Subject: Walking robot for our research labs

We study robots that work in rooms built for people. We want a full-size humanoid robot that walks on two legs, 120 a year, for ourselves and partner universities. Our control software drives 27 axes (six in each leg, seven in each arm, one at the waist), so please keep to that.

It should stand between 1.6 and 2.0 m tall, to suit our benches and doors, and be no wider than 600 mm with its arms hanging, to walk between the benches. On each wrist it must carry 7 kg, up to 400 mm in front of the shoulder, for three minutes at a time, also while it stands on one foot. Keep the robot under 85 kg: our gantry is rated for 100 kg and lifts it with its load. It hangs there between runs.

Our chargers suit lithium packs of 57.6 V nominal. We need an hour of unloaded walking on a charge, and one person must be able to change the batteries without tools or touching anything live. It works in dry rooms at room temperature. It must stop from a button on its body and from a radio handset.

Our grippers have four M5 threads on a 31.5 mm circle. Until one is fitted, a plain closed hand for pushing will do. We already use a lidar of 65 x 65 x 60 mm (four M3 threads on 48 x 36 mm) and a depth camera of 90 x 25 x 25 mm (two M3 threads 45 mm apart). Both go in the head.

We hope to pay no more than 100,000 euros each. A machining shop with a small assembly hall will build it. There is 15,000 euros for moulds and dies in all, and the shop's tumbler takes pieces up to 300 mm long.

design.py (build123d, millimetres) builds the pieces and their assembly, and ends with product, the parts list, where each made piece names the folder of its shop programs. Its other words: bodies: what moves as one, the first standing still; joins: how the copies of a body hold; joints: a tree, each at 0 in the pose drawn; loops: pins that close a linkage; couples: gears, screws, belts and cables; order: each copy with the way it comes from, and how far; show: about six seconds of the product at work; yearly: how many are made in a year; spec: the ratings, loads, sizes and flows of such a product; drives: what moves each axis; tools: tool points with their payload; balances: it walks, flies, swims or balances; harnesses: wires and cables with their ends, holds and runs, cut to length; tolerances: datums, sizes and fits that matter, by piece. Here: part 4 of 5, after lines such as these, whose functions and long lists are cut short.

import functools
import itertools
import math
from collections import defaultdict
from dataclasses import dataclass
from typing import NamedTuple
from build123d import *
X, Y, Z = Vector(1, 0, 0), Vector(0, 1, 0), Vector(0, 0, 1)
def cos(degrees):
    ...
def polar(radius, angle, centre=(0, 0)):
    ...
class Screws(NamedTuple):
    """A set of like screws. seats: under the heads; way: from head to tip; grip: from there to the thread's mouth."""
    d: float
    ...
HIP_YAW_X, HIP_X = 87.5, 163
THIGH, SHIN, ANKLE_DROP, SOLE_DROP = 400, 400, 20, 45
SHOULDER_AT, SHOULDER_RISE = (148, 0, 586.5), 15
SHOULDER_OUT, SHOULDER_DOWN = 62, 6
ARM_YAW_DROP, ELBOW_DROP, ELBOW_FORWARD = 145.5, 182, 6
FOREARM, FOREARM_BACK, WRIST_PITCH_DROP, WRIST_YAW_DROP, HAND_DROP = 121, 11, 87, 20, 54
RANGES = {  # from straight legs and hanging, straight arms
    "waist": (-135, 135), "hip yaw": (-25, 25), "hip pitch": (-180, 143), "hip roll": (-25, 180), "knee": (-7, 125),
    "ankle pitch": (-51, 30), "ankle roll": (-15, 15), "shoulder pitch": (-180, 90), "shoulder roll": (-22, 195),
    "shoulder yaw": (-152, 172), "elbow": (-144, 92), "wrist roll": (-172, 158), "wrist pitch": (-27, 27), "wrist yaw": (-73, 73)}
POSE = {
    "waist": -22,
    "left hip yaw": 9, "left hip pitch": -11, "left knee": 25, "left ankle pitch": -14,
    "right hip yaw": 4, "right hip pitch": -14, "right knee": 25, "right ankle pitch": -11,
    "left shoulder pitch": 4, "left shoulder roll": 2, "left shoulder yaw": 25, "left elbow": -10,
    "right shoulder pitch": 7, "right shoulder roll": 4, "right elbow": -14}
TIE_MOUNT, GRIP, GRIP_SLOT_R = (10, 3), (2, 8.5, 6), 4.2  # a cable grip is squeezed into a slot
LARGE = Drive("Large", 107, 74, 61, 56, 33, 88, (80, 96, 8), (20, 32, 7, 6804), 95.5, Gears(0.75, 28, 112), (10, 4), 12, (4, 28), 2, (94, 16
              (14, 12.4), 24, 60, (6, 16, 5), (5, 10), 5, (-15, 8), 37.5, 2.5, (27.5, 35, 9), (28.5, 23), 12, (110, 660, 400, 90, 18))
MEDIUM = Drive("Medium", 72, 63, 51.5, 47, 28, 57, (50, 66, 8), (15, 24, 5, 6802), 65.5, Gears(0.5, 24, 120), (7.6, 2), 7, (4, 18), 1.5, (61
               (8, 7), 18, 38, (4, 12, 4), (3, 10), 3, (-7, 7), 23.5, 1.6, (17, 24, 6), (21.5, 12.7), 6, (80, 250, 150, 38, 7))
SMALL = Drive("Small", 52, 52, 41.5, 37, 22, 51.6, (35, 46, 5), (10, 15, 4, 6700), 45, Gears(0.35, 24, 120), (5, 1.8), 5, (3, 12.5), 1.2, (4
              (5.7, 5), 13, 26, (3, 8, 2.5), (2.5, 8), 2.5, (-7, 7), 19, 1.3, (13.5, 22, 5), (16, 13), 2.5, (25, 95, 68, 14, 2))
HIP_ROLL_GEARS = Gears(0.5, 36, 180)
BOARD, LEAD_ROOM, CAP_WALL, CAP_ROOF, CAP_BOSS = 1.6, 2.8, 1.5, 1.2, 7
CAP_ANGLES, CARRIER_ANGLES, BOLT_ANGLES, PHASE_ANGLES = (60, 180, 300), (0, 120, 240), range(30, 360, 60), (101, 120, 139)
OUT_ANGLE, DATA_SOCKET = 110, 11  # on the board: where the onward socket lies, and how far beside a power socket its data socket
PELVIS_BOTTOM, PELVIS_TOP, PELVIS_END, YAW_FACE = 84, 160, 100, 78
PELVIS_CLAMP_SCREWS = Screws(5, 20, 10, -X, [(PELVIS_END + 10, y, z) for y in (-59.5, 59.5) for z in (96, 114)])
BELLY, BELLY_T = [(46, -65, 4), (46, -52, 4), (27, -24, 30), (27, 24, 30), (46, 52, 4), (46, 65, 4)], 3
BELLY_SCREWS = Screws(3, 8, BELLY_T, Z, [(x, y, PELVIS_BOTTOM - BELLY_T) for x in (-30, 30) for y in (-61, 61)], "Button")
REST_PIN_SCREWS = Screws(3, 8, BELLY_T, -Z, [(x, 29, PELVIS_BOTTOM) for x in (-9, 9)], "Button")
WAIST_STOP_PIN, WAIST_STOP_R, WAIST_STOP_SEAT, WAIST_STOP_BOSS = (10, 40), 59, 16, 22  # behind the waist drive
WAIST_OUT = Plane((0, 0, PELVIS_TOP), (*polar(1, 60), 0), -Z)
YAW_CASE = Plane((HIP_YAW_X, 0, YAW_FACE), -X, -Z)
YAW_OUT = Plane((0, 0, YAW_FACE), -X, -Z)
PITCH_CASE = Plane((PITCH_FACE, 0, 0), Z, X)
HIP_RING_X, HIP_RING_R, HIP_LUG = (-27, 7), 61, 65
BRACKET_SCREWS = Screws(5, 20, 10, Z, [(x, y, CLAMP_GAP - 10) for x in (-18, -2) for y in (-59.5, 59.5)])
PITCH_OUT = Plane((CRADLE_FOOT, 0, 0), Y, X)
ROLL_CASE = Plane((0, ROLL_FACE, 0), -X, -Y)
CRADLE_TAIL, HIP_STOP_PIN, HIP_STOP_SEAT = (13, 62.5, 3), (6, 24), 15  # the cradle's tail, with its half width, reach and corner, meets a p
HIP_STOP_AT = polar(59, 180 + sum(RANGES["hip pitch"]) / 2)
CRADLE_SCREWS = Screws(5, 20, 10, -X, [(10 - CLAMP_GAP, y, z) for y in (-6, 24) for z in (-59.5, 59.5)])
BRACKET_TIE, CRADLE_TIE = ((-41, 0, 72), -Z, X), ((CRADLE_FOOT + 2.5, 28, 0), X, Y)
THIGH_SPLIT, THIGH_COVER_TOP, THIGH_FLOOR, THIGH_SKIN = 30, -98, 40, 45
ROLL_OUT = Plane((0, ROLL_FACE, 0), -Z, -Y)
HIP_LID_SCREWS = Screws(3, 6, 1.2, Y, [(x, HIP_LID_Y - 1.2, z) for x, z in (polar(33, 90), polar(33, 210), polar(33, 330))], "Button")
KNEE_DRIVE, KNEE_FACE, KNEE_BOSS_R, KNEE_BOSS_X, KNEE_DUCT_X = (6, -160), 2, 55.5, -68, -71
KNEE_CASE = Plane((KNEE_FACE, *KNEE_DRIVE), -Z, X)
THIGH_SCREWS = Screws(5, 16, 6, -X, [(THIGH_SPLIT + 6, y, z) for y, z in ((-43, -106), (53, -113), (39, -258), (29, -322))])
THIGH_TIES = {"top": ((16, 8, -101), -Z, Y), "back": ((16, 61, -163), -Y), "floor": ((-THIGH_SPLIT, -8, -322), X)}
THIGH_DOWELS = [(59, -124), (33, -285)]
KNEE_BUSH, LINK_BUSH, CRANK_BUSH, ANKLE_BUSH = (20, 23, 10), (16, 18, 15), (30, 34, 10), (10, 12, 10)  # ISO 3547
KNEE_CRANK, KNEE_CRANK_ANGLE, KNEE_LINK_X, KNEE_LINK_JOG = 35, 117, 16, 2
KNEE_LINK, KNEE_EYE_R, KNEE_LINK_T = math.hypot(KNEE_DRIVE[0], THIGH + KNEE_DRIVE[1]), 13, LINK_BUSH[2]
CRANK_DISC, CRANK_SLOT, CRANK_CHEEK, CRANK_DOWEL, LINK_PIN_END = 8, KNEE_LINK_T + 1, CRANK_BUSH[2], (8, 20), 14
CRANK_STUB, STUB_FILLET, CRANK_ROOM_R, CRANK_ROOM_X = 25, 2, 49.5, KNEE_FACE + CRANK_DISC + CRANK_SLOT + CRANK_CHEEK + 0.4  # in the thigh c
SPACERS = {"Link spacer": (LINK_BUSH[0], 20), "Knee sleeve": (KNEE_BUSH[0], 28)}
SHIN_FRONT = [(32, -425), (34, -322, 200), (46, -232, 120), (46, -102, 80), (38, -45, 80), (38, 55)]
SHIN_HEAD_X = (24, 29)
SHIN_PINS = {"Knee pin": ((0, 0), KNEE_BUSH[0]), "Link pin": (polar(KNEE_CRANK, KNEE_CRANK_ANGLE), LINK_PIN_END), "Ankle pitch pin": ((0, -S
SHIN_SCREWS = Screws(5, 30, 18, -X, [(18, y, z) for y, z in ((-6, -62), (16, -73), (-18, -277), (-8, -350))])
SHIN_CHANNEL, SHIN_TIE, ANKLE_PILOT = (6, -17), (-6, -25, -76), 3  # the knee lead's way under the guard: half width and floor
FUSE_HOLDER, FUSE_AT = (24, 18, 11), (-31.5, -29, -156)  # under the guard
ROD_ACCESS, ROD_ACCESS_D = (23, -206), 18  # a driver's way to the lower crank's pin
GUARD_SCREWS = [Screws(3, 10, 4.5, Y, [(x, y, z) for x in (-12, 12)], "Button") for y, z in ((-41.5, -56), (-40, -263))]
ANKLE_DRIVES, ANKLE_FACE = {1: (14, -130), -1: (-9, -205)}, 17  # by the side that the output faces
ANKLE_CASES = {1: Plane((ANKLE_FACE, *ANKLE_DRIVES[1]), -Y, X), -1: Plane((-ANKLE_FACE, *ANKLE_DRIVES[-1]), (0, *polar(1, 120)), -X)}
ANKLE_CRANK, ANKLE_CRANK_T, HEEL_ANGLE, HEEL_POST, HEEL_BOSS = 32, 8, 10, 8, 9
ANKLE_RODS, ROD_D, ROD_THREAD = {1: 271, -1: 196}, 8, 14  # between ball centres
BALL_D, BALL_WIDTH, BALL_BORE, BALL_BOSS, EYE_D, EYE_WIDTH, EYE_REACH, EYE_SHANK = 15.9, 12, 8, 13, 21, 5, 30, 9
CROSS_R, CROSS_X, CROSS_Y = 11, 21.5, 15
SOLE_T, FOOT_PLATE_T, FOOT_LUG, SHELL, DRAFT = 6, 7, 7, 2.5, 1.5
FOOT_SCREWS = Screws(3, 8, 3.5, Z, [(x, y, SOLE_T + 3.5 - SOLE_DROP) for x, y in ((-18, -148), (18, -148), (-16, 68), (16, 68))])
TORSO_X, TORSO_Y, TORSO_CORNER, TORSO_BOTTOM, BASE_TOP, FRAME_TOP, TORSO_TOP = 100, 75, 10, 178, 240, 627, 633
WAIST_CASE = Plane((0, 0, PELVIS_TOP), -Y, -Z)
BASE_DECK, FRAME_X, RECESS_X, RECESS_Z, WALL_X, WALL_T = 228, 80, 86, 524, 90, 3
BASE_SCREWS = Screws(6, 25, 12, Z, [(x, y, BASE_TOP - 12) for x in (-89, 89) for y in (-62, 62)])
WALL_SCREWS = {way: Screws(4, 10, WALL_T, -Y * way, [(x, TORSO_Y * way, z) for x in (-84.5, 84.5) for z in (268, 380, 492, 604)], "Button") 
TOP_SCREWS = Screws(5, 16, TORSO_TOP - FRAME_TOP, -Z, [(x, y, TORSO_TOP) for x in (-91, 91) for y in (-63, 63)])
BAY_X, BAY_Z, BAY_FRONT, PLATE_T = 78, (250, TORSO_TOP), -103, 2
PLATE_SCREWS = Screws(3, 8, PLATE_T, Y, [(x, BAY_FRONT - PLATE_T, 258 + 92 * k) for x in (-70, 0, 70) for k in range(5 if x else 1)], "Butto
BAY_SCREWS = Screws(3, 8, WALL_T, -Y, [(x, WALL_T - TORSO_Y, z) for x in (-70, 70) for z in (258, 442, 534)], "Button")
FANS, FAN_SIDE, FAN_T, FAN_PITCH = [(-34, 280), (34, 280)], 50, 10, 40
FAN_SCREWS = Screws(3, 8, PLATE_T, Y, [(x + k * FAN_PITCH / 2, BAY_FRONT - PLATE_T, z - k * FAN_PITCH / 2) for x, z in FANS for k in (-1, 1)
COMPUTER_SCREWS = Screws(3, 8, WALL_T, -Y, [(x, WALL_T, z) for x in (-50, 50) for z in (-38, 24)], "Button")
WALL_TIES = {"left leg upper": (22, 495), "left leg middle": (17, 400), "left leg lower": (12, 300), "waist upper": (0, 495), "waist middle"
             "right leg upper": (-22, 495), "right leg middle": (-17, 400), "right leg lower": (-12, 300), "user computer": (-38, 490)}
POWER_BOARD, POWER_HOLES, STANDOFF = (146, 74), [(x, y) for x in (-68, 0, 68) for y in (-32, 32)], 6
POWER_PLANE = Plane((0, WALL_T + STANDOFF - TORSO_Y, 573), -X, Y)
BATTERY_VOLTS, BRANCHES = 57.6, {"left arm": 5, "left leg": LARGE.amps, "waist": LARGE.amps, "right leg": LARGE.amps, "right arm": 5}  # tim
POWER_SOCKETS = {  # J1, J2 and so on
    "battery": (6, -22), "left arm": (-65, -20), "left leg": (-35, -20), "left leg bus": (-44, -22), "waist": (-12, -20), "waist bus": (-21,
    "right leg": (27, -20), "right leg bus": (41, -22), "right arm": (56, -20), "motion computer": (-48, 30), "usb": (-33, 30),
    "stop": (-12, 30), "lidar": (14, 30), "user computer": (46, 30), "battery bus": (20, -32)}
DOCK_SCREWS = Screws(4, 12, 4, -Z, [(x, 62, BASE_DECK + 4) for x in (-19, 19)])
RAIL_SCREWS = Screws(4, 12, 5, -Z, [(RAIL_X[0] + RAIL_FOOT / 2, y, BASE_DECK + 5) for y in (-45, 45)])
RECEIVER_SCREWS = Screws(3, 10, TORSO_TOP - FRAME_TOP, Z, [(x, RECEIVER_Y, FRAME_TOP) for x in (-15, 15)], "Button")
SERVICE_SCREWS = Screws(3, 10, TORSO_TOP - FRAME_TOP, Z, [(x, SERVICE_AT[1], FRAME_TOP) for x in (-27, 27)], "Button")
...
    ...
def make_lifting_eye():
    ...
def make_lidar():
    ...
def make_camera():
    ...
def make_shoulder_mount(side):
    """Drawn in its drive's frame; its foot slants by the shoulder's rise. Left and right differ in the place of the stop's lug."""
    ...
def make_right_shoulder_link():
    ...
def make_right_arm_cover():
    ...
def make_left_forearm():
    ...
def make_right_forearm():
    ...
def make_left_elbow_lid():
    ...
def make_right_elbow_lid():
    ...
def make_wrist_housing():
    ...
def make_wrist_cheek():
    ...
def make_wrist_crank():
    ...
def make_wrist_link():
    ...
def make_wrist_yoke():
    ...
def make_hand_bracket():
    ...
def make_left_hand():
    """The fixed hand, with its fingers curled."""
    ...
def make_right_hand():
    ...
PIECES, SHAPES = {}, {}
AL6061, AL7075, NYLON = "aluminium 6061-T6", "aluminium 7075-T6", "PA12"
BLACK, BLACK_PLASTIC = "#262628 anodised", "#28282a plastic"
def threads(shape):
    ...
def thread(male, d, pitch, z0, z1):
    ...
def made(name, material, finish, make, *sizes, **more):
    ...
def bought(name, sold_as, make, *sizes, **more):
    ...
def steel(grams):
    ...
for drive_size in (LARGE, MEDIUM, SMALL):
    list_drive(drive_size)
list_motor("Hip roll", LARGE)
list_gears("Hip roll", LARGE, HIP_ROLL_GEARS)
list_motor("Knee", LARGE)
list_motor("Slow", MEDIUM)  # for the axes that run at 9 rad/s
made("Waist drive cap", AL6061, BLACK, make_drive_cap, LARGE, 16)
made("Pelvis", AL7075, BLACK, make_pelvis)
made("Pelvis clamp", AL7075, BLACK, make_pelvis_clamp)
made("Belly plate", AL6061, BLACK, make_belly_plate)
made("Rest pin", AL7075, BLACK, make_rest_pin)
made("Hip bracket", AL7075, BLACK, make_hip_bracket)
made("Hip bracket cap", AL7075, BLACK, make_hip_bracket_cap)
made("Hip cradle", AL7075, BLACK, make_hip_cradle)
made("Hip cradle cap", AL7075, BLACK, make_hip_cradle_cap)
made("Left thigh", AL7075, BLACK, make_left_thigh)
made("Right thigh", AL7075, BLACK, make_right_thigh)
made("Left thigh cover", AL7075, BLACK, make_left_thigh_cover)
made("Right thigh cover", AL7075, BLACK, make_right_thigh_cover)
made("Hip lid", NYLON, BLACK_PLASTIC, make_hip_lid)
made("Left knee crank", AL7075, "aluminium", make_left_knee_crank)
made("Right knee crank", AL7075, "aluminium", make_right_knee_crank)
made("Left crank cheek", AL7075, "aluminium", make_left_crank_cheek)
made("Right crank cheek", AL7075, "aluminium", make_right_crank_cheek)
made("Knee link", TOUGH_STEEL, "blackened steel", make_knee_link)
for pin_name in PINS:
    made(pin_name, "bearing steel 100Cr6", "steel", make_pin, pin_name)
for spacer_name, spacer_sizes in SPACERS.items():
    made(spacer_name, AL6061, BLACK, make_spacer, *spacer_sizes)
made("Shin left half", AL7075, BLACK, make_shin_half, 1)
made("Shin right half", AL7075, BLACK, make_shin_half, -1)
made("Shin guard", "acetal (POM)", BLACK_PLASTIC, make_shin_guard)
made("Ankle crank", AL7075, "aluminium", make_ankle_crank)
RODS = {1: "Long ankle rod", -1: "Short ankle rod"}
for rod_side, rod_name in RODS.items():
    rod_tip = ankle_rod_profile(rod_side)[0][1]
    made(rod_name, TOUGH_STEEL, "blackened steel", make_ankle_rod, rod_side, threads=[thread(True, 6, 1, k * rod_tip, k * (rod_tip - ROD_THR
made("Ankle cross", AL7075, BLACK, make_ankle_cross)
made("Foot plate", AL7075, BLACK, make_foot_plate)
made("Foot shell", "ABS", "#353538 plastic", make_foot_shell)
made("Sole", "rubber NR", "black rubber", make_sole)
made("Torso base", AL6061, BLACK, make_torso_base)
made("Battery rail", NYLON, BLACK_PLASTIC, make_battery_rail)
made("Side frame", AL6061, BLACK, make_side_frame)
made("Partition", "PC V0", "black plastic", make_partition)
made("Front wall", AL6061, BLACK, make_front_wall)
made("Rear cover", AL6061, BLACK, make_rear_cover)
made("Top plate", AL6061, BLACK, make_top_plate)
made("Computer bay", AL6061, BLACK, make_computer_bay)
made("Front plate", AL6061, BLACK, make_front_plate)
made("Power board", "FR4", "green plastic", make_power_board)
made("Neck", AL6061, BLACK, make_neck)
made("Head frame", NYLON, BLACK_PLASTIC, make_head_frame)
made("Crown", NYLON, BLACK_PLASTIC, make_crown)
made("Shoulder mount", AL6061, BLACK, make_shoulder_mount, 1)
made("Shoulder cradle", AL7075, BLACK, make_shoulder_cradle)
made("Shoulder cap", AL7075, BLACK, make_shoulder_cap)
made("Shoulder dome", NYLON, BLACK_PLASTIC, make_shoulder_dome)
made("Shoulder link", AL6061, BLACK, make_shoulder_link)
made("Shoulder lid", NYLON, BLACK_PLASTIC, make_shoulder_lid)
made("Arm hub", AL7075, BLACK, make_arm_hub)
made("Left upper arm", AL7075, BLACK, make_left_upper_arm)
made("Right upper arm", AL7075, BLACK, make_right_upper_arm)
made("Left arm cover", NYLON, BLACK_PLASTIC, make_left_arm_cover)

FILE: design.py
made("Right arm cover", NYLON, BLACK_PLASTIC, make_right_arm_cover)
made("Left forearm", AL6061, BLACK, make_left_forearm)
made("Right forearm", AL6061, BLACK, make_right_forearm)
made("Left elbow lid", NYLON, BLACK_PLASTIC, make_left_elbow_lid)
made("Right elbow lid", NYLON, BLACK_PLASTIC, make_right_elbow_lid)
made("Wrist housing", AL6061, BLACK, make_wrist_housing)
made("Wrist cheek", AL7075, BLACK, make_wrist_cheek)
made("Wrist crank", AL7075, "aluminium", make_wrist_crank)
made("Wrist link", "phosphor bronze", "bronze", make_wrist_link)
made("Wrist yoke", AL7075, BLACK, make_wrist_yoke)
made("Hand bracket", AL7075, BLACK, make_hand_bracket)
made("Left hand", NYLON, BLACK_PLASTIC, make_left_hand)
made("Right hand", NYLON, BLACK_PLASTIC, make_right_hand)
made("Right shoulder mount", AL6061, BLACK, make_shoulder_mount, -1)
made("Right shoulder link", AL6061, BLACK, make_right_shoulder_link)
for stop_name, (stop_d, stop_length) in (("Waist", WAIST_STOP_PIN), ("Hip", HIP_STOP_PIN), ("Shoulder", SHOULDER_STOP_PIN)):
    bought(f"{stop_name} stop pin", f"hardened and ground dowel pin {stop_d} x {stop_length}, oversize, blackened", make_dowel, stop_d, stop_length,
           **steel(stop_d * stop_d * stop_length * 0.0062) | {"finish": "blackened steel"})
bought("Tie mount", "self-adhesive cable tie mount 10 x 10 x 3", make_tie_mount, material="PA6", finish="black plastic", grams=0.3)
bought("Cable grip", "split rubber cable bush {} x {} x {}".format(*GRIP), make_ring, *GRIP[:2], -GRIP[2] / 2, GRIP[2] / 2, material="EPDM", finish="black rubber", grams=0.3)
bought("Blanking plug", f"push-in blanking plug {ROD_ACCESS_D}, flush", make_dowel, ROD_ACCESS_D + 0.06, 3, material="LDPE", finish=BLACK_PLASTIC, grams=0.7)
BUSH = "wrapped composite bush {} x {} x {}"
for bush_name, bush in (("Knee", KNEE_BUSH), ("Link", LINK_BUSH), ("Crank", CRANK_BUSH), ("Ankle", ANKLE_BUSH), ("Wrist", WRIST_BUSH)):
    bought(f"{bush_name} bush", BUSH.format(*bush), make_ring, bush[0], oversize(bush[1]), 0, bush[2],
           material="steel strip with sintered bronze and PTFE lining", finish="bronze", grams=round((bush[1] ** 2 - bush[0] ** 2) * bush[2] * 0.006, 1))
bought("Knee thrust washer", "bronze shim washer 20 x 36 x 0.9", make_ring, 20.2, 36, 0, 0.9, material="bronze", finish="bronze", grams=5)
bought("Thrust washer", "bronze shim washer 10 x 16 x 0.4", make_ring, 10.2, 16, 0, 0.4, material="bronze", finish="bronze", grams=0.4)
ROD_END = "female rod end M6, bore 8, ball 12 wide, narrow eye, 25 degrees of tilt, 7 kN"  # to order: a stock eye tilts 14 degrees, and the ankle needs 23 at its stop
bought("Rod end", ROD_END, make_rod_end, **steel(15))
bought("Rod end ball", ROD_END, make_rod_ball, **steel(10))
bought("Ankle fuse", f"two time-lag fuses {MEDIUM.amps} A, 125 V DC, in a self-adhesive holder with three 4.8 mm tabs, the middle one common", make_fuse_holder,
       material="PA6 V0", finish="black plastic", grams=8)
bought("Lock nut", "ISO4035 M6", make_nut, 6, 10, 3.2)
bought("Eye nut", "ISO7040 M10", make_nut, 10, 16, 8.4, 3)
bought("Insert M3", "INSERT M3x4", make_ring, 3, 4, -4, 0)
bought("Insert M5", "INSERT M5x8", make_ring, 5, 6, -8, 0)
bought("Lifting eye", "eye bolt DIN580 M10, 230 kg", make_lifting_eye, material="forged steel C15E", finish="zinc steel", grams=93, threads=[thread(True, 10, 1.5, 0, -EYE_BOLT[1])])
bought("Standoff", "hexagon standoff M3 x 6, male and female", make_standoff, material="brass", finish="brass", grams=1.2, threads=[thread(True, 3, 0.5, 0, -WALL_T)])
bought("Battery", "lithium-ion battery pack 16S, 57.6 V, 7.5 Ah, 432 Wh, 10 A, 60 A peak, with fuse, protection, thermistor, switch, pre-charge, paralleling interlock, CAN status link and latches", make_battery,
       material="PC-ABS V0", finish="#1b2527 plastic", grams=2600)
bought("Battery dock", "two-sided blade battery connector, touch-proof (IP2X), 80 V, 60 A, with two signal contacts a side, CAN terminator and leads", make_battery_dock, material="PA6-GF30 V0", finish="black plastic", grams=70)
bought("Computer", "embedded computer 12 V 30 W, with heat sink", make_computer, material="aluminium", finish="aluminium", grams=450)
bought("Stop receiver", "radio receiver for the handset and its stop, 12 V 1 W, with aerial inside, serial output and two safety contacts", make_receiver,
       material="ABS", finish="black plastic", grams=20)
bought("Service ports", "panel sockets RJ45 and USB-C in one housing", make_service_ports, material="PBT", finish="black plastic", grams=25)
STOP = "emergency stop button 22 mm, twist to release, two NC contacts, 24 V 1 A, with its nut"
bought("Stop button", STOP, make_stop_button, material="PA6", finish="#c0281e plastic", grams=22, threads=[thread(True, 22, 1, 0, -12)])
bought("Stop button nut", STOP, make_stop_nut, material="PA6", finish="black plastic", grams=2, threads=[thread(False, 22, 1, -WALL_T, -WALL_T - 4)])
FAN = "axial fan 50 x 50 x 10 with brushless motor, 12 V 1 W, 18 m3/h, M3 inserts"
bought("Fan frame", FAN, make_fan_frame, material="PBT", finish="black plastic", grams=13)
bought("Fan rotor", FAN, make_fan_rotor, material="PBT", finish="black plastic", grams=7)
bought("Lidar", "360 degree lidar 65 x 65 x 60, 12 V 6.5 W", make_lidar, material="aluminium", finish="#14161a plastic", grams=265)
bought("Depth camera", "depth camera 90 x 25 x 25, USB, 5 V 3.5 W", make_camera, material="aluminium", finish="#0e0e12 plastic", grams=72)


# ================================================================ putting it together
PLACES, BODIES = defaultdict(list), defaultdict(list)
JOINS, JOINTS, LOOPS, COUPLES, DRIVES, TOOLS, ORDER, LINKS, UNITS, TIES, GRIPS = [], [], [], [], [], [], [], {}, {}, {}, {}


def numbers(vector):
    return [round(v, 5) for v in vector]


class Link:
    """A body with its frame. On the right (side -1), points and ways are given as for the left and mirrored."""

    def __init__(self, name, at, side=1):
        self.name, self.at, self.side, self.frame = name, at, side, Plane(at)
        LINKS.setdefault(name, self)

    def point(self, *p):
        p = Vector(*p)
        return self.frame.from_local_coords((p.X * self.side, p.Y, p.Z))

    def way(self, *v):
        return self.point(*v) - self.frame.origin

    def plane(self, origin, z, x=None):
        return Plane(self.point(origin), x_dir=None if x is None else self.way(x), z_dir=self.way(z))

    def within(self, plane):
        """The same body, seen from one of its planes."""
        return Link(self.name, self.plane(plane.origin, plane.z_dir, plane.x_dir).location)

    def put(self, piece, origin=None, z=Z, x=None):
        PLACES[piece].append(self.at if origin is None else self.plane(origin, z, x).location)
        BODIES[self.name].append(f"{piece}-{len(PLACES[piece])}")
        return BODIES[self.name][-1]

    def hinge(self, joint, body, origin, axis, kind=None, side=None):
        angle, at, about = POSE.get(joint, 0), self.point(origin), self.way(axis) * self.side
        JOINTS.append({"name": joint, "type": "hinge", "on": self.name, "moves": body, "at": numbers(at), "axis": numbers(about)})
        if kind:
            JOINTS[-1]["range"] = [limit - angle for limit in RANGES[kind]]
        return Link(body, Location(at, about, angle) * Location((0, 0, 0), self.at.orientation), side or self.side)

    def tilted(self, angle, origin=(0, 0, 0)):
        return Link(self.name, self.at * Rot(0, -angle * self.side, 0) * Pos(origin[0] * self.side, *origin[1:]), self.side)

    def step(self, copies, way, travel=120):
        return {"put": [copies] if isinstance(copies, str) else list(copies), "from": numbers(self.way(way)), "travel": travel}

    def group(self, name, steps, way, travel=150):
        return [{"group": name, "steps": steps}, self.step("@" + name, way, travel)]

    def screw(self, screws, travel=0):
        size = f"M{screws.d}x{screws.length}"
        name = bought(f"{screws.head} screw {size}", f"{'ISO4762' if screws.head == 'Cap' else 'ISO7380'} {size}", make_screw, screws.head, screws.d, screws.length,
                      finish="stainless steel" if (screws.head, size) == ("Button", "M3x8") else "blackened steel")
        return self.step([self.put(name, seat, -screws.way) for seat in screws.seats], -screws.way, travel or screws.length + 6)

    def dowel(self, d, length, origin, way, *pressed_in):
        pin = self.put(bought(f"Dowel {d}x{length}", f"hardened and ground dowel pin {d} x {length}, oversize", make_dowel, d, length, **steel(d * d * length * 0.0062)), origin, way)
        JOINS.extend([pin, other, "press"] for other in pressed_in)
        return pin

    def pressed(self, piece, into, *place):
        copy = self.put(piece, *place)
        JOINS.append([copy, into, "press"])
        return copy

    def bonded(self, piece, to, *place):
        copy = self.put(piece, *place)
        JOINS.append([copy, to, "glue"])
        return copy

    def tie_mount(self, name, on, at, up, along=Z):
        TIES[name] = self, self.bonded("Tie mount", on, at, up, along), at, up, along
        return TIES[name][1]

    def grip(self, into, at, along):
        GRIPS[self.name] = {"by": self.pressed("Cable grip", into, at, along), "at": numbers(self.point(at)), "along": numbers(self.way(along))}
        return GRIPS[self.name]["by"]

    def inserts(self, screws, into):
        # Knurled inserts are melted in, not pressed cold.
        return self.step([self.pressed(f"Insert M{screws.d}", into, Vector(p) + screws.way * screws.grip, -screws.way) for p in screws.seats], -screws.way, 15)


def first(copy):
    return {"put": [copy]}

class Unit:
    """One drive: its case on one link, its output on the next, and its rotor as a body between them."""

    def __init__(self, drive, joint, fixed, case_plane, moving, out_plane, cap=None, motor=None, gears=None, keyed=False, passage=True):
        """motor: the name of its winding, and of its gears if it has its own; keyed: it sits in a clamp; passage: wires run through it."""
        self.drive, self.joint, self.gears, size, motor = drive, joint, gears or drive.gears, drive.name, motor or drive.name
        reducer = motor if gears else size
        case, out = self.case, self.out = fixed.within(case_plane), moving.within(out_plane)
        spin = case.hinge(f"{joint} rotor", f"{joint} rotor", (0, 0, 0), Z)
        housing, retainer, roller_outer = (case.put(f"{size} {piece}") for piece in ("housing", "retainer", "output bearing outer"))
        stator, ring_gear, gap_pad = (case.bonded(piece, housing) for piece in (f"{motor} stator", f"{reducer} ring gear", f"{size} gap pad"))
        board, hub = case.put(f"{size} driver board", (0, 0, -drive.shoulder), -Z, X), spin.put(f"{size} rotor hub")
        rotor, rotor_ring, sun = (spin.bonded(piece, hub) for piece in (f"{motor} rotor", f"{size} rotor encoder ring", f"{reducer} sun gear"))
        flange, lock_ring, carrier = (out.put(piece) for piece in (f"{size} output flange", f"{size} lock ring", f"{reducer} planet carrier"))
        tube, roller_inner = (out.bonded(f"{size} {piece}", flange) for piece in ("cable tube", "output bearing inner"))
        out_ring = out.bonded(f"{size} output encoder ring", tube)
        bearings = [[case.bonded(f"{size} rotor bearing outer", housing, (0, 0, z)), spin.bonded(f"{size} rotor bearing inner", hub, (0, 0, z))]
                    for z in (-drive.floor, drive.ball[2] - drive.floor)]
        pin = case.dowel(*ring_pin(drive, gears, keyed), X, housing)
        dowel = out.dowel(drive.dowel, dowel_length(drive), (-drive.bolt_circle / 2, 0, -dowel_length(drive) / 2 - 0.4), Z, flange)
        JOINS.append([stator, board, "solder"])
        COUPLES.append({"follows": spin.name, "drive": joint, "ratio": self.gears.ratio * round(Vector(joint_named(joint)["axis"]).dot(case.way(Z))), "between": [sun, carrier], "unit": True})
        self.housing, self.board, self.motor = housing, board, [stator, rotor]
        self.steps = [
            first(housing), case.step(stator, Z), *[case.step(pair, Z) for pair in bearings],
            *case.group(spin.name, [first(hub), case.step(rotor, -Z), case.step(sun, Z)], Z), case.step(rotor_ring, -Z),
            case.step([ring_gear, carrier], Z), case.step(pin, -X, 20),
            *case.group(f"{joint} output", [first(flange), case.step([roller_outer, roller_inner], Z), case.step(lock_ring, Z), case.step(tube, -Z), case.step(dowel, Z)], Z),
            case.step(retainer, Z), out.screw(carrier_screws(drive)), case.step([out_ring, gap_pad], -Z), case.step(board, -Z)]
        if passage:
            self.guide = case.bonded(f"{size} cable guide", board)
            self.steps.append(case.step(self.guide, -Z))
        d, inside, outside, places = case_dowels(drive)
        if places and not keyed:
            self.steps.insert(1, case.step([case.dowel(d, round(inside + outside), p - Z * outside, Z, housing) for p in places], -Z, 15))
        self.cap = case.put(cap or f"{size} drive cap")
        self.closing = [case.step(self.cap, -Z, 16), case.screw(cap_screws(drive), 100)]
        UNITS[joint] = self

    def fit(self, way=Z, travel=150, closed=True):
        """The steps that build the drive and bring it in; way is in the drive's frame."""
        return self.case.group(f"{self.joint} drive", self.steps + self.closing * closed, way, travel)

    def fasten(self, travel=0, angles=BOLT_ANGLES):
        return [self.case.screw(screws, travel) for screws in case_screws(self.drive, angles)]

    def bolt(self, head="Cap"):
        return self.out.screw(output_screws(self.drive, head))

    def rate(self, peak, speed, joint=None, share=1, **more):
        """speed in rad/s; share: the linkage's gain from one drive's output to the joint."""
        rated = self.drive.torque[0] * self.gears.ratio * GEAR_EFFICIENCY * share
        DRIVES.append({"joint": joint or self.joint, "by": self.motor, "rated": round(rated), "peak": peak, "speed": round(math.degrees(speed)), "brake": False, **more})
        return self


def joint_named(name):
    return next(joint for joint in JOINTS if joint["name"] == name)


def clamped(unit, *halves):
    JOINS.extend([unit.housing, half, "clamp"] for half in halves)


def build_pelvis():
    stance = THIGH * cos(POSE["left hip pitch"]) + SHIN * cos(POSE["left ankle pitch"]) + ANKLE_DROP + SOLE_DROP
    pelvis = Link("pelvis", Pos(0, 0, stance))
    ORDER.append(first(pelvis.put("Pelvis")))
    return pelvis


def build_hip(pelvis, hand):
    """Mounts the yaw drive, and gives the steps that hang the rest of the hip on it."""
    yaw = pelvis.hinge(f"{hand} hip yaw", f"{hand} hip bracket", (HIP_YAW_X, 0, 0), Z, "hip yaw")
    pitch = yaw.hinge(f"{hand} hip pitch", f"{hand} hip cradle", (HIP_X - HIP_YAW_X, 0, 0), X, "hip pitch")
    thigh = pitch.hinge(f"{hand} hip roll", f"{hand} thigh", (0, 0, 0), -Y, "hip roll")
    yaw_unit = Unit(LARGE, f"{hand} hip yaw", pelvis, YAW_CASE, yaw, YAW_OUT, keyed=True).rate(220, 23)
    pitch_unit = Unit(LARGE, f"{hand} hip pitch", yaw, PITCH_CASE, pitch, PITCH_OUT, keyed=True).rate(220, 23)
    roll_unit = Unit(LARGE, f"{hand} hip roll", pitch, ROLL_CASE, thigh, ROLL_OUT, motor="Hip roll", gears=HIP_ROLL_GEARS, keyed=True).rate(220, 23)
    clamp = pelvis.put("Pelvis clamp", (0, 0, 0), Z, X)
    bracket, bracket_cap = (yaw.put(piece, (0, 0, 0), Z, X) for piece in ("Hip bracket", "Hip bracket cap"))
    cradle, cradle_cap = (pitch.put(piece, (0, 0, 0), Z * pitch.side, X) for piece in ("Hip cradle", "Hip cradle cap"))
    clamped(yaw_unit, "Pelvis-1", clamp)
    clamped(pitch_unit, bracket, bracket_cap)
    clamped(roll_unit, cradle, cradle_cap)
    ORDER.extend([*yaw_unit.fit(closed=False), pelvis.step(clamp, X), pelvis.screw(PELVIS_CLAMP_SCREWS), *yaw_unit.closing])
    stop_pin = yaw.pressed("Hip stop pin", bracket, (HIP_RING_X[1] - HIP_STOP_SEAT, *HIP_STOP_AT), X)
    return [
        *yaw.group(yaw.name, [first(bracket), yaw.step(stop_pin, X, 30)], -Z, 120), yaw_unit.bolt(), yaw.step(yaw.tie_mount(yaw.name, bracket, *BRACKET_TIE), -Z),
        *pitch_unit.fit(-X), yaw.step(bracket_cap, -Z), yaw.screw(BRACKET_SCREWS),
        pitch.step(cradle, X), pitch_unit.bolt(), pitch.step(pitch.tie_mount(pitch.name, cradle, *CRADLE_TIE), X),
        *roll_unit.fit(-X, closed=False), pitch.step(cradle_cap, X), pitch.screw(CRADLE_SCREWS)]


def crank_angle(centre, heel, length):
    """Where an ankle crank stands when its rod reaches the heel pin; all in the shin's side view."""
    reach, span = math.sqrt(length ** 2 - (ANKLE_FACE + ANKLE_CRANK_T - HEEL_BOSS) ** 2), math.dist(centre, heel)
    toward = math.atan2(heel[1] - centre[1], heel[0] - centre[0])
    return math.degrees(toward + math.acos((ANKLE_CRANK ** 2 + span ** 2 - reach ** 2) / (2 * ANKLE_CRANK * span)))


def build_ankle_drive(shin, foot, hand, side):
    """One of the two drives of the ankle. Gives the drive, and the steps for its crank and for its rod."""
    name, centre, out = f"{hand} {'upper' if side > 0 else 'lower'} ankle", ANKLE_DRIVES[side], X * side
    heel = polar(ANKLE_CRANK, HEEL_ANGLE + POSE[f"{hand} ankle pitch"], (0, -SHIN))
    angle = crank_angle(centre, heel, ANKLE_RODS[side])
    plane = Plane(ANKLE_CASES[side].origin, (0, *polar(1, angle)), out)
    crank = Link(shin.hinge(f"{name} crank", f"{name} crank", plane.origin, X).name, shin.at)
    unit = Unit(MEDIUM, crank.name, shin, ANKLE_CASES[side], crank, plane, motor="Slow", passage=False)
    top = Vector(side * (ANKLE_FACE + ANKLE_CRANK_T + BALL_WIDTH / 2), *polar(ANKLE_CRANK, angle, centre))
    bottom = Vector(side * (HEEL_BOSS + BALL_WIDTH / 2), *heel)
    rod, down = Link(f"{name} rod", shin.at), (bottom - top).normalized()
    JOINTS.append({"name": rod.name, "type": "ball", "on": crank.name, "moves": rod.name, "at": numbers(shin.point(top)), "axis": numbers(shin.way(down))})
    LOOPS.append({"between": [rod.name, foot.name], "type": "ball", "at": numbers(shin.point(bottom)), "axis": numbers(shin.way(X))})
    steps = [first(rod.put(RODS[side], (top + bottom) / 2, down))]
    for link, at, way in ((crank, top, down), (foot, bottom, -down)):
        eye = [rod.put("Rod end", at, way, X - way * X.dot(way)), Link(link.name, shin.at).put("Rod end ball", at, X)]
        steps += [rod.step(rod.put("Lock nut", at + way * EYE_REACH, way), -way, 30), rod.step(eye, -way, 30)]
    pins = [Link(link.name, shin.at).screw(Screws(BALL_BORE, 20, BALL_WIDTH, -out, [at + out * BALL_WIDTH / 2], "Button")) for link, at in ((crank, top), (foot, bottom))]
    return unit, [shin.step(unit.out.put("Ankle crank"), out), unit.bolt("Button")], shin.group(rod.name, steps, (out + 2 * Z).normalized()), pins


def build_foot(shin, hand):
    """Gives the foot, and the steps that build it with its cross."""
    cross = shin.hinge(f"{hand} ankle pitch", f"{hand} ankle cross", (0, 0, -SHIN), X, "ankle pitch")
    foot = cross.hinge(f"{hand} ankle roll", f"{hand} foot", (0, 0, -ANKLE_DROP), -Y, "ankle roll")
    block, plate, shell, sole = cross.put("Ankle cross"), foot.put("Foot plate"), foot.put("Foot shell"), foot.put("Sole")
    JOINS.append([sole, plate, "glue"])
    bushes = [cross.step(cross.pressed("Ankle bush", block, way * reach - Z * drop, -way), way, 20)
              for way, reach, drop in ((X, CROSS_X, 0), (-X, CROSS_X, 0), (Y, CROSS_Y, ANKLE_DROP), (-Y, CROSS_Y, ANKLE_DROP))]
    return foot, [
        first(plate), *cross.group(cross.name, [first(block), *bushes], Z), foot.step([foot.put("Thrust washer", way * (CROSS_Y + 0.5), -way) for way in (Y, -Y)], X, 40),
        foot.step(foot.pressed("Ankle roll pin", plate, (0, -CROSS_Y - 0.5 - FOOT_LUG, 0), Y), -Y, 60),
        *foot.group(f"{hand} foot shell", [first(shell), foot.inserts(FOOT_SCREWS, shell)], Z), foot.screw(FOOT_SCREWS), foot.step(sole, -Z)]


def build_shin(shin, hand, side, link_steps):
    """The steps that build the shin, layer by layer on its right half, with the foot and the knee link in it. The left half slides on with its drive."""
    right, left = shin.put("Shin right half"), shin.put("Shin left half")
    foot, foot_steps = build_foot(shin, hand)
    upper, upper_crank, upper_rod, upper_pins = build_ankle_drive(shin, foot, hand, 1)
    lower, lower_crank, lower_rod, lower_pins = build_ankle_drive(shin, foot, hand, -1)
    # Both motors work on both axes: together in pitch, against each other in roll. One is named for each.
    upper.rate(2 * ANKLE_PEAK, 9, f"{hand} ankle pitch", 2, **{"with": f"{hand} ankle roll"})
    lower.rate(ANKLE_ROLL_PEAK, 9, f"{hand} ankle roll", ANKLE_ROLL_GAIN, **{"with": f"{hand} ankle pitch"})
    eye = SHIN_PINS["Link pin"][0]
    pins = [shin.pressed(name, right, (-pin_length(name) / 2, *at), X) for name, (at, _) in SHIN_PINS.items()]
    spacer = [shin.step([shin.put(name, (-side * SHIN_HEAD_X[0], *at), X * side) for name, at in zip(SPACERS, (eye, (0, 0)))], X)]
    washers = [shin.step(shin.put("Thrust washer", (k * (CROSS_X + 0.5), 0, -SHIN), -X * k), X) for k in (-1, 1)]
    return [
        first(right), shin.step([*pins, shin.tie_mount(shin.name, right, SHIN_TIE, X), shin.bonded("Ankle fuse", right, FUSE_AT, X, Z)], X),
        *(spacer + link_steps if side > 0 else link_steps + spacer), *upper.fit(closed=False), *upper.fasten(), washers[0],
        *shin.group(foot.name, [*foot_steps, *lower_rod, lower_pins[1]], X), *upper_crank, *upper_rod, *upper_pins, washers[1],
        *shin.group(f"{hand} shin's left half", [first(left), *lower.fit(closed=False), *lower.fasten(), *lower_crank], X), shin.screw(SHIN_SCREWS), lower_pins[0],
        shin.step(shin.pressed("Blanking plug", right, (-SHIN_FRONT[2][0], *ROD_ACCESS), X), -X)]


def build_leg(hand, side):
    thigh = LINKS[f"{hand} thigh"]
    shin = thigh.hinge(f"{hand} knee", f"{hand} shin", (0, 0, -THIGH), X, "knee", side=1)
    angle = KNEE_CRANK_ANGLE + POSE[f"{hand} knee"]
    top, bottom = polar(KNEE_CRANK, angle, KNEE_DRIVE), polar(KNEE_CRANK, angle, (0, -THIGH))
    crank = Link(thigh.hinge(f"{hand} knee crank", f"{hand} knee crank", KNEE_CASE.origin, X).name, thigh.at, side)
    link = Link(crank.hinge(f"{hand} knee link", f"{hand} knee link", (KNEE_LINK_X + KNEE_LINK_JOG, *top), X).name, thigh.at, side)
    LOOPS.append({"between": [link.name, shin.name], "at": numbers(thigh.point(KNEE_LINK_X, *bottom)), "axis": numbers(thigh.way(X))})
    unit = Unit(LARGE, crank.name, thigh, KNEE_CASE, crank, Plane(KNEE_CASE.origin, (0, *polar(1, angle)), X), motor="Knee", passage=False).rate(360, 14, f"{hand} knee")
    arm = Link(crank.name, unit.out.at * Rot(0, 0, 90 - 90 * side), side)
    body, cover, crank_arm = thigh.put(f"{hand.title()} thigh"), thigh.put(f"{hand.title()} thigh cover"), arm.put(f"{hand.title()} knee crank")
    bar = link.put("Knee link", (KNEE_LINK_X, *bottom), Vector(0, *top) - Vector(0, *bottom), X)
    bushes = [link.pressed("Link bush", bar, (KNEE_LINK_X + jog - KNEE_LINK_T / 2, *at), X) for jog, at in ((0, bottom), (KNEE_LINK_JOG, top))]
    shin_steps = build_shin(shin, hand, side, shin.group(link.name, [first(bar), link.step(bushes, X, 20)], X))
    bearings = {k: thigh.step(thigh.pressed("Knee bush", seat, (k * THIGH_SPLIT, 0, -THIGH), X * k), -X * k) for k, seat in ((-1, body), (1, cover))}
    washers = {k: thigh.step(thigh.put("Knee thrust washer", (k * THIGH_SPLIT, 0, -THIGH), -X * k), X) for k in (-1, 1)}
    mounts = [thigh.tie_mount(f"{thigh.name} {name}", body, *place) for name, place in THIGH_TIES.items()]
    cheek = arm.put(f"{hand.title()} crank cheek")
    crank_pins = [arm.pressed("Crank pin", crank_arm, (KNEE_CRANK, 0, CRANK_DISC - pin_steps("Crank pin")[0][2])),
                  arm.dowel(*CRANK_DOWEL, crank_dowel_at() + Z * (CRANK_CHEEK - 0.5), -Z, crank_arm)]
    cheek_bush, journal = arm.pressed("Crank bush", cheek, (0, 0, CRANK_DISC + CRANK_SLOT)), thigh.bonded("Crank journal", cover, (CRANK_ROOM_X, *KNEE_DRIVE), -X)
    ORDER.extend([
        thigh.step(body, -Y), UNITS[f"{hand} hip roll"].bolt(), bearings[-1], washers[-1], *unit.fit(closed=False), *unit.fasten(100), thigh.step(mounts, X),
        *UNITS[f"{hand} hip roll"].closing, thigh.step(crank_arm, X), arm.screw(crank_screws()[0]), thigh.step(crank_pins, X),
        *thigh.group(shin.name, shin_steps, X), *thigh.group(f"{hand} crank cheek", [first(cheek), thigh.step(cheek_bush, X)], X), arm.screw(crank_screws()[1]),
        thigh.step([thigh.dowel(5, 10, (THIGH_SPLIT - 5.4, *p), X, body) for p in THIGH_DOWELS], X), washers[1],
        *thigh.group(f"{hand} thigh cover", [first(cover), bearings[1], thigh.step(journal, -X)], X), thigh.screw(THIGH_SCREWS),
        *unit.closing, *UNITS[f"{hand} upper ankle crank"].closing, *UNITS[f"{hand} lower ankle crank"].closing,
        shin.step(shin.put("Shin guard"), -Y), *[shin.screw(screws) for screws in GUARD_SCREWS], thigh.step(thigh.put("Hip lid"), -Y), thigh.screw(HIP_LID_SCREWS)])


def build_front(torso):
    """The steps that build the front wall with the computers and the power board."""
    wall, board = torso.put("Front wall"), torso.within(POWER_PLANE)
    steps = [first(wall), torso.step(torso.put("Computer bay"), -Y), torso.screw(BAY_SCREWS),
             torso.step([torso.tie_mount(name, wall, (x, WALL_T - TORSO_Y, z), Y) for name, (x, z) in WALL_TIES.items()], Y)]
    for plane in computer_planes():
        steps += [torso.step(torso.within(plane).put("Computer"), -Y), torso.screw(carried(COMPUTER_SCREWS, plane))]
    return steps + [board.step([board.put("Standoff", (*p, -STANDOFF)) for p in POWER_HOLES], Z), board.step(board.put("Power board"), Z), torso.screw(power_screws())]


def build_top(torso):
    """The steps that build the top plate with the neck, the head frame and its sensors."""
    lidar, camera = torso.within(Plane(LIDAR_AT)), torso.within(CAMERA_PLANE)
    return [
        first(torso.put("Top plate")), torso.step([torso.put("Lifting eye", (x, 0, TORSO_TOP), Z, X) for x in (-EYE_X, EYE_X)], Z),
        torso.step([torso.put("Eye nut", (x, 0, FRAME_TOP), -Z, Y) for x in (-EYE_X, EYE_X)], -Z), torso.step(torso.put("Stop receiver"), Z), torso.screw(RECEIVER_SCREWS),
        torso.step(torso.put("Service ports"), Z), torso.screw(SERVICE_SCREWS),
        torso.step(torso.put("Neck"), Z), torso.screw(NECK_SCREWS), torso.step(torso.put("Head frame"), Z), torso.screw(HEAD_SCREWS, 60),
        camera.step(camera.put("Depth camera"), Z, 60), camera.screw(CAMERA_SCREWS, 45),
        {"put": [lidar.put("Lidar")], "path": [numbers(torso.way(0, 0, -46)), numbers(torso.way(0, 140, 0))]}, lidar.screw(LIDAR_SCREWS)]


def build_torso(pelvis):
    torso = pelvis.hinge("waist", "torso", (0, 0, 0), Z, "waist")
    joint_named("waist")["at"] = numbers(pelvis.point(0, 0, PELVIS_TOP))
    waist = Unit(LARGE, "waist", torso, WAIST_CASE, pelvis, WAIST_OUT, "Waist drive cap").rate(220, 23)
    COUPLES[-1]["ratio"] *= -1  # its case turns and its output stands still
    rests = [pelvis.put("Rest pin", Vector(p) - Z * BELLY_T) for p in REST_PIN_SCREWS.seats]
    ORDER.extend([
        pelvis.step(pelvis.pressed("Waist stop pin", "Pelvis-1", (0, WAIST_STOP_R, PELVIS_TOP - WAIST_STOP_SEAT)), Z), *waist.fit(-Z, closed=False), waist.bolt(),
        *pelvis.group("belly plate", [first(pelvis.put("Belly plate")), pelvis.step(rests, -Z), pelvis.screw(REST_PIN_SCREWS)], -Z), pelvis.screw(BELLY_SCREWS),
        *torso.group("torso frame", [first(torso.put("Torso base")), torso.step([torso.put("Side frame", (0, 0, 0), Z, way) for way in (X, -X)], Z), torso.screw(BASE_SCREWS)], Z),
        *waist.fasten(), *waist.closing,
        torso.step([torso.put("Battery rail", (0, 0, 0), Z, way) for way in (X, -X)], Z), torso.screw(RAIL_SCREWS, 30), torso.screw(half_turned(RAIL_SCREWS), 30),
        torso.step(torso.put("Battery dock"), Z), torso.screw(DOCK_SCREWS), torso.step(torso.put("Partition"), Y, 160)])
    return torso


def build_wrist(forearm, hand):
    forearm_unit = f"{hand} wrist roll"
    roll = forearm.hinge(forearm_unit, f"{hand} wrist housing", WRIST_ROLL_CASE.origin, -Z, "wrist roll", side=1)
    yoke = roll.hinge(f"{hand} wrist pitch", f"{hand} wrist yoke", (0, 0, -WRIST_PITCH_DROP), X, "wrist pitch")
    palm = yoke.hinge(f"{hand} wrist yaw", f"{hand} hand", (0, 0, -WRIST_YAW_DROP), -Y, "wrist yaw")
    link_x = WRIST_FACE + WRIST_CRANK_T + 0.25
    crank = roll.hinge(f"{hand} wrist crank", f"{hand} wrist crank", (0, 0, WRIST_DRIVE_Z), X)
    link = crank.hinge(f"{hand} wrist link", f"{hand} wrist link", (link_x, -WRIST_CRANK, 0), X)
    LOOPS.append({"between": [link.name, yoke.name], "at": numbers(yoke.point(link_x, -WRIST_CRANK, 0)), "axis": numbers(yoke.way(X))})
    roll_unit = Unit(SMALL, forearm_unit, forearm, WRIST_ROLL_CASE, roll, WRIST_ROLL_OUT).rate(30, 31)
    pitch_unit = Unit(SMALL, crank.name, roll, WRIST_PITCH_CASE, crank, Plane((WRIST_FACE, 0, 0), -Y, X), passage=False).rate(30, 31, f"{hand} wrist pitch")
    yaw_unit = Unit(SMALL, f"{hand} wrist yaw", yoke, WRIST_YAW_CASE, palm, WRIST_YAW_OUT, passage=False).rate(30, 31)
    crank_arm, ring_copy, bracket, fist = pitch_unit.out.put("Wrist crank"), yoke.put("Wrist yoke"), palm.put("Hand bracket"), palm.put(f"{hand.title()} hand", (0, 0, -HAND_DROP), Z, X)
    TOOLS.append({"on": bracket, "at": numbers(palm.point(0, 0, -HAND_DROP)), "payload_kg": 7})
    yoke_steps = [first(ring_copy), *[yoke.step(yoke.pressed("Wrist pin", ring_copy, way * (YOKE_X - WRIST_PIN_SEAT[1]), way), way) for way in (X, -X)],
                  yoke.step(yoke.pressed("Wrist link pin", ring_copy, (WRIST_FACE, -WRIST_CRANK, 0), X), X), *yaw_unit.fit(), *yaw_unit.fasten()]
    housing, cheeks = roll.put("Wrist housing"), []
    for way, screws in ((-X, half_turned(CHEEK_SCREWS)), (X, CHEEK_SCREWS)):
        cheek = roll.put("Wrist cheek", (0, 0, 0), Z, way)
        bush = roll.pressed("Wrist bush", cheek, way * WRIST_X - Z * WRIST_PITCH_DROP, way)
        cheeks.append([*roll.group(f"{cheek} with its bush", [first(cheek), roll.step(bush, way)], way, 30), roll.screw(screws)])
    return [
        *roll_unit.fit(), *roll_unit.fasten(), *roll.group(roll.name, [first(housing), roll.step(roll.grip(housing, WRIST_GRIP, X), Z)], -Z), roll_unit.bolt(), *pitch_unit.fit(), *pitch_unit.fasten(),
        roll.step(crank_arm, X), pitch_unit.bolt(), roll.step(crank.pressed("Wrist link pin", crank_arm, (WRIST_FACE, -WRIST_CRANK, 0), X), X), *cheeks[0],
        *roll.group(yoke.name, yoke_steps, X), roll.step(link.put("Wrist link", (0, 0, -WRIST_PITCH_DROP - WRIST_DRIVE_Z), Z, X), X), *cheeks[1],
        *palm.group(palm.name, [first(fist), palm.inserts(HAND_SCREWS, fist), palm.step(bracket, Z), palm.screw(HAND_SCREWS)], -Y), yaw_unit.bolt()]


def build_arm(torso, hand):
    """Mounts the shoulder drive, and gives the steps that hang the arm on it."""
    pitch = torso.hinge(f"{hand} shoulder pitch", f"{hand} shoulder cradle", SHOULDER_AT, SHOULDER_CASE.z_dir, "shoulder pitch").tilted(SHOULDER_RISE, (SHOULDER_OUT, 0, -SHOULDER_DOWN))
    roll = pitch.tilted(-SHOULDER_RISE).hinge(f"{hand} shoulder roll", f"{hand} shoulder link", (0, 0, 0), -Y, "shoulder roll")
    upper = roll.hinge(f"{hand} shoulder yaw", f"{hand} upper arm", (0, 0, -ARM_YAW_DROP), Z, "shoulder yaw")
    forearm = upper.hinge(f"{hand} elbow", f"{hand} forearm", (0, -ELBOW_FORWARD, -ELBOW_DROP), X, "elbow")
    pitch_unit = Unit(MEDIUM, f"{hand} shoulder pitch", torso, Plane(SHOULDER_AT, Y * torso.side, SHOULDER_CASE.z_dir), pitch, SHOULDER_OUT_PLANE, motor="Slow").rate(120, 9)
    roll_unit = Unit(MEDIUM, f"{hand} shoulder roll", pitch, ARM_ROLL_CASE, roll, ARM_ROLL_OUT, motor="Slow", keyed=True).rate(120, 9)
    yaw_unit = Unit(MEDIUM, f"{hand} shoulder yaw", roll, ARM_YAW_CASE, upper, ARM_YAW_OUT).rate(120, 20)
    elbow_unit = Unit(MEDIUM, f"{hand} elbow", upper, ELBOW_CASE, forearm, ELBOW_OUT).rate(120, 20)
    cradle, cap, dome = pitch.put("Shoulder cradle", (0, 0, 0), Z, X), pitch.put("Shoulder cap", (0, 0, 0), Z * pitch.side, X), pitch.within(DOME_PLANE)
    clamped(roll_unit, cradle, cap)
    handed, stop_pin = "Shoulder" if torso.side > 0 else "Right shoulder", pitch.pressed("Shoulder stop pin", cradle, SHOULDER_STOP_AT, -Z)
    ORDER.extend([*torso.group(f"{hand} shoulder mount", [first(pitch_unit.case.put(f"{handed} mount")), *pitch_unit.fit(), *pitch_unit.fasten()], X), torso.screw(MOUNT_SCREWS)])
    barrel, bone, lower_bone = roll.put(f"{handed} link"), upper.put(f"{hand.title()} upper arm"), forearm.put(f"{hand.title()} forearm")
    arm = [
        first(barrel), *yaw_unit.fit(), *yaw_unit.fasten(40, ARM_YAW_BOLTS), upper.step(upper.put("Arm hub", (0, 0, 0), Z, X), -Z), yaw_unit.bolt(),
        upper.step(bone, X), upper.screw(ARM_TENON_SCREWS, 60),
        upper.step(upper.tie_mount(upper.name, bone, (UPPER_ARM_FLOOR, 2, -72), -X), -X),
        *elbow_unit.fit(), *elbow_unit.fasten(), upper.step(upper.put(f"{hand.title()} arm cover"), -X), upper.screw(ARM_COVER_SCREWS), upper.screw(carried(ELBOW_RIM_SCREW, ELBOW_CASE)),
        forearm.step(lower_bone, X), elbow_unit.bolt(), *build_wrist(forearm, hand), forearm.step(forearm.tie_mount(forearm.name, lower_bone, *FOREARM_TIE), X),
        forearm.step(forearm.put(f"{hand.title()} elbow lid"), X), forearm.screw(ELBOW_LID_SCREWS)]
    return [
        *pitch.group(pitch.name, [first(cradle), pitch.step(stop_pin, -Z, 30)], X, 120), pitch_unit.bolt(), pitch.step(pitch.grip(cradle, CRADLE_GRIP, Y), X),
        *roll_unit.fit(-X, closed=False), *roll_unit.closing, pitch.step(cap, X), pitch.screw(DRUM_SCREWS),
        dome.step(dome.put("Shoulder dome"), Z), dome.screw(DOME_SCREWS),
        *roll.group(f"{hand} arm", arm, -Y), roll_unit.bolt(), roll.step(roll.tie_mount(roll.name, barrel, *SHOULDER_TIE), -Y),
        roll.step(roll.put("Shoulder lid"), -Y), roll.screw(SHOULDER_LID_SCREWS)]

def close_torso(torso):
    crown, fans = torso.put("Crown"), []
    for name, (x, z) in zip(("right fan", "left fan"), FANS):
        rotor = torso.hinge(name, name, (x, BAY_FRONT, z), Y)
        fans.append([torso.put("Fan frame", (x, BAY_FRONT, z), Z, X), rotor.put("Fan rotor")])
        DRIVES.append({"joint": name, "by": fans[-1], "rated": 0.001, "peak": 0.002, "speed": 36000, "brake": False})
    packs = [torso.put("Battery", (0, 0, 0), Z, way) for way in (X, -X)]
    JOINS.extend([pack, f"Side frame-{k}", "snap"] for k, pack in enumerate(packs, 1))
    ORDER.extend([
        *torso.group("crown", [first(crown), torso.inserts(CROWN_SCREWS, crown)], Z), torso.screw(CROWN_SCREWS, 60),
        *torso.group("front plate", [first(torso.put("Front plate")), *[torso.step(fan, Y) for fan in fans], torso.screw(FAN_SCREWS)], -Y), torso.screw(PLATE_SCREWS),
        *torso.group("rear cover", [first(torso.put("Rear cover")), *[torso.step(torso.put(piece, (0, TORSO_Y, STOP_Z), Y), way) for piece, way in (("Stop button", Y), ("Stop button nut", -Y))]], Y),
        torso.screw(WALL_SCREWS[1]), torso.step(packs[0], X, 90), torso.step(packs[1], -X, 90)])


def build_robot():
    pelvis = build_pelvis()
    hips = {hand: build_hip(Link("pelvis", pelvis.at, side), hand) for hand, side in HANDS.items()}
    torso = build_torso(pelvis)
    arms = []
    for hand, side in HANDS.items():
        ORDER.extend(hips[hand])
        build_leg(hand, side)
        arms += build_arm(Link("torso", torso.at, side), hand)
    ORDER.extend([*torso.group("front wall", build_front(torso), -Y), torso.screw(WALL_SCREWS[-1]), *torso.group("top plate", build_top(torso), Z), torso.screw(TOP_SCREWS)])
    close_torso(torso)
    ORDER.extend(arms)


def copies(piece):
    shape = SHAPES[piece]()
    if shape.holes and not PIECES[piece].get("bought", "").startswith("ISO"):
        PIECES[piece]["threads"] = PIECES[piece].get("threads", []) + threads(shape)
    return [place * shape for place in PLACES[piece]]


HANDS, GEAR_EFFICIENCY, ANKLE_PEAK = {"left": 1, "right": -1}, 0.93, 75
ANKLE_ROLL_GAIN, ANKLE_ROLL_PEAK = 0.8, 70  # for a degree of roll, the slanted rods turn the upper crank by 0.41 and the lower by 0.39
build_robot()


# ================================================================ wiring
# Battery rail, 57.6 V (67.2 V full), 20 A without end and 60 A for a second: two packs in parallel, dock, XT60, power board. A pack joins only within 1 V of the rail.
# Each pack reports its charge, current, temperature and switch over CAN, by the dock. The controller allows 10 A for each pack that is on the rail,
# does not stand up on one pack, and crouches at a pack's warning, which comes ahead of its cut-out.
# Five drive branches, each behind a fuse and a switch, and each with its RS-485 pair. No fuse is larger than the wires, plugs and boards behind it:
#   each leg, 12 A: hip yaw > hip pitch > hip roll > splice > knee, and by a plug pair above the knee > a 6 A fuse for each ankle drive, under the shin guard
#   each arm, 5 A: shoulder pitch > shoulder roll > shoulder yaw > elbow > wrist roll > wrist pitch > wrist yaw, each wrist board with a 2.5 A fuse at its inlet
#   waist, 12 A
# A walking leg takes about 4 A. At full speed a knee takes 27 A at rated torque, and an ankle drive 7.3 A at rated and 12.6 A at peak torque, for strokes of 0.17 s.
# From the drivers' currents the controller holds every fuse's load to its rating without end, twice that for a second and 2.5 times for 0.2 s; all five branches to 60 A.
# The switches stay closed while 12 V comes back on both stop channels, each through a contact of the receiver and one of the stop button.
# Before it closes them, the controller fills the drives' DC links through 10 ohms; it gives up if they are not within 6 V of the rail after half a second.
# In each drive the stator's phase and thermistor pins are soldered into its driver board, which also carries the sensors of both encoders. No drive has a brake.
# Through the joints the wires are thin, fine-stranded and PTFE-clad, and lie loose side by side, untwisted at the middle of the range; a tie or grip in the next link keeps their twist from its plug.
# Degrees a metre on the stretch along the axis: waist 1800, hip pitch 2430, hip roll 1500, shoulder and elbow 2300 at most, of the 2540 that the wire bears; wrist roll 3450 of 3950.
# 12 V, 3.5 A, twice: the motion computer (USB to the power board's controller and inertial sensor); the user computer, which feeds both fans and the camera.
# 12 V, 1 A: the lidar and the receiver. Ethernet joins the lidar and the motion computer to the user computer; the service ports go to the motion computer.
class End(NamedTuple):
    name: str
    words: dict


class Hold(End):
    pass


class Port(NamedTuple):
    """way: from the socket outward; tails: from the plugs to their breakout; pins and nets: plus, minus and the data pair."""
    way: list
    tails: list
    pins: list
    nets: tuple = ("VBUS", "GND", "A", "B")


class Feed(NamedTuple):
    """Gauges of a bus's power and data wires, the amps of the fuse that guards it, how many wires share each pole, and their kind."""
    power: int
    data: int
    amps: float
    wires: int = 1
    kind: str = "silicone"


HARNESSES, BUS_COLOURS = [], ("red", "black", "yellow", "green")
TORSION, ARM_AMPS = "PTFE flex", BRANCHES["left arm"]
FEEDS = {"leg": Feed(16, 28, LARGE.amps), "leg joint": Feed(20, 28, LARGE.amps, 2, TORSION), "ankle": Feed(20, 26, MEDIUM.amps),
         "arm": Feed(20, 26, ARM_AMPS), "arm joint": Feed(20, 26, ARM_AMPS, 1, TORSION), "elbow": Feed(22, 26, SMALL.amps, 1, TORSION),
         "wrist": Feed(22, 26, SMALL.amps), "wrist joint": Feed(26, 28, SMALL.amps, 1, TORSION)}
BRANCH_TAILS, OUT_TAILS, IN_TAILS = [15, 32], [15, 29], [7, 19]  # power and data
CUT_LENGTHS = {  # free lengths, run by run
    "waist": [*BRANCH_TAILS, 105, 96, 126, 60, *IN_TAILS], "battery": [360], "battery bus": [370], "motion computer": [115], "usb": [110], "user computer": [150, 85], "computer link": [38], "stop": [40, 110, 150],
    "service ethernet": [150], "service usb": [150], "fan": [87], "lidar": [165, 265, 36, 285], "camera": [152, 618],
    "leg": [*BRANCH_TAILS, 105, 96, 101, 230, *IN_TAILS], "hip pitch": [*OUT_TAILS, 110, 32, *IN_TAILS], "hip roll": [*OUT_TAILS, 94, 26, *IN_TAILS],
    "thigh": [*OUT_TAILS, 210, 90, 105, 74, *IN_TAILS, 75], "shin": [28, 200, 38, 65, 70, 90],
    "left arm": [120], "right arm": [65], "shoulder roll": [95, 22], "shoulder yaw": [140, 37], "elbow": [147, 100], "wrist roll": [100, 65], "wrist crank": [82, 22], "wrist yaw": [100]}


def harness(name, after, runs, wires=(), cables=(), cover="twisted"):
    lengths, nodes, laid = iter(CUT_LENGTHS.get(name) or CUT_LENGTHS[name.partition(" ")[2]]), {End: {}, Hold: {}}, []
    for run in runs:
        via = []
        for stop in run:
            if isinstance(stop, End):
                nodes[type(stop)][stop.name] = stop.words
                via += [stop.name] if stop is run[-1] else [stop.name, next(lengths)]
            else:
                via.append(numbers(stop))
        laid.append({"via": via, "cover": cover} if cover else via)
    HARNESSES.append({"name": name, "after": after, "ends": nodes[End], "holds": nodes[Hold], "runs": laid, "wires": list(wires), "cables": list(cables)})


def led(link, *points):
    return [p if isinstance(p, End) else link.point(p) for p in points]


def plug(name, board, socket, **more):
    return End(name, {"board": board, "ref": f"J{socket}", **more})


def socket(name, link, copy, by, at, out, row=X, **more):
    return End(name, {"on": copy, "by": by, "at": numbers(link.point(at)), "out": numbers(link.way(out)), "row": numbers(link.way(row)), **more})


def breakout(name, link, at, along):
    return Hold(name, {"at": numbers(link.point(at)), "along": numbers(link.way(along).normalized())})


def tie(name, bundle, **more):
    link, mount, at, up, along = TIES[name]
    return Hold(f"{name} tie", {"tie": mount, "at": numbers(link.point(Vector(at) + up * (TIE_MOUNT[1] + bundle / 2 + 0.1))), "along": numbers(link.way(along)), **more})


def late_tie(name):
    """Closed when the next drive has been plugged and pushed home, and the slack drawn back."""
    return tie(name, 2.8, after=TIES[name][1])


def gripped(name):
    return Hold("grip", GRIPS[name])


def wall_ties(name, bundle):
    return [tie(f"{name} {place}", bundle, after="@front wall") for place in ("upper", "middle", "lower")]


def single(end, way=()):
    return Port([end, *way], [], [f"{end.name}.{pin}" for pin in (1, 2, 3, 4)])


def paired(power, data, joint, data_way, way=()):
    return Port([joint, *way], [[power, joint], [data, *data_way, joint]], [f"{power.name}.2", f"{power.name}.1", f"{data.name}.1", f"{data.name}.2"])


def board_side(unit, angle=0):
    """The frame of the board's top, with x along one of its sockets."""
    return unit.case.within(Plane((0, 0, -unit.drive.shoulder - BOARD), (*polar(1, -angle), 0), -Z))


def inlet(unit, name="in", **more):
    board = board_side(unit)
    if unit.drive is not LARGE:
        port = single(plug(name, unit.board, 1, fitted_in_place=True, **more))
        return port._replace(nets=("VIN", *port.nets[1:])) if unit.drive is SMALL else port
    joint = breakout(f"{name} breakout", board, (LARGE.cap_d / 2 + 1.4, 0, 5), X)
    return paired(plug(f"{name} power", unit.board, 1), plug(f"{name} data", unit.board, 2), joint, led(board, (38, 8, 3)))


def outlet(unit):
    """From the onward socket through the cable tube to the output face."""
    board, through = board_side(unit, OUT_ANGLE), led(unit.case, (0, 0, -unit.drive.shoulder / 2), (0, 0, -3))
    if unit.drive is not LARGE:
        return single(plug("out", unit.board, 2), [*led(board, (1.5, 0, 1.3), (-1, 0, -5)), *through])
    joint = breakout("out breakout", board, (-1, 0, -1), Z)
    return paired(plug("out power", unit.board, 3), plug("out data", unit.board, 4), joint, led(board, (8, 9, 3.5), (1, 3, 3.5)), through)


def splice(link, at, along):
    return single(End(f"{link.name} splice", {"by": "splice", "body": link.name, "at": numbers(link.point(at)), "along": numbers(link.way(along))}))


def power_plug(name, **more):
    return plug(name, "Power board-1", 1 + list(POWER_SOCKETS).index(name), keyed="label", **more)


def above(name, height, aside=0, up=0):
    """A point over one of the power board's sockets, in the torso's frame."""
    x, y = POWER_SOCKETS[name]
    return POWER_PLANE.from_local_coords((x + aside, y + up, height))


def branch(name):
    k, torso = 1 + list(BRANCHES).index(name), LINKS["torso"]
    if name.endswith("arm"):
        port = single(power_plug(name))
    else:
        port = paired(*(power_plug(name + word, after="@front wall") for word in ("", " bus")), breakout("breakout", torso, above(name, 36.4, 2.5), Y), [])
    return port._replace(nets=(f"VBUS{k}", "GND", f"A{k}", f"B{k}"))


def bus_wires(net, first, second, size, core):
    feed = FEEDS[size]
    gauge, amps, count = (feed.power, feed.amps / feed.wires, feed.wires) if core < 2 else (feed.data, 0.05, 1)
    return [[net, first, second, f"AWG{gauge} {feed.kind} {BUS_COLOURS[core]}", amps]] * count


def tapped_at(port, plus):
    """The port, with its plus on another end's pin."""
    return port._replace(pins=[plus, *port.pins[1:]])


def bus(name, after, *legs, cover="twisted"):
    """legs: the port it comes from, the way, the port it goes to, and its size among the feeds."""
    runs, wires = [], []
    for start, way, end, size in legs:
        runs += [*start.tails, [*start.way, *way, *reversed(end.way)], *end.tails]
        for k, (a, b) in enumerate(zip(start.nets, end.nets)):
            wires += bus_wires(a if a == b else f"{a}>{b}", start.pins[k], end.pins[k], size, k)
    harness(name, after, runs, wires, cover=cover)


def chain(hand, before, onward, feed, *points, link=None, **more):
    """From one drive through its hollow shaft and the link that it turns, to the next."""
    source, target = UNITS[f"{hand} {before}"], UNITS[f"{hand} {onward}"]
    bus(f"{hand} {onward}", source.guide, (outlet(source), led(link or LINKS[source.out.name], *points), inlet(target, **more), feed), cover=None)
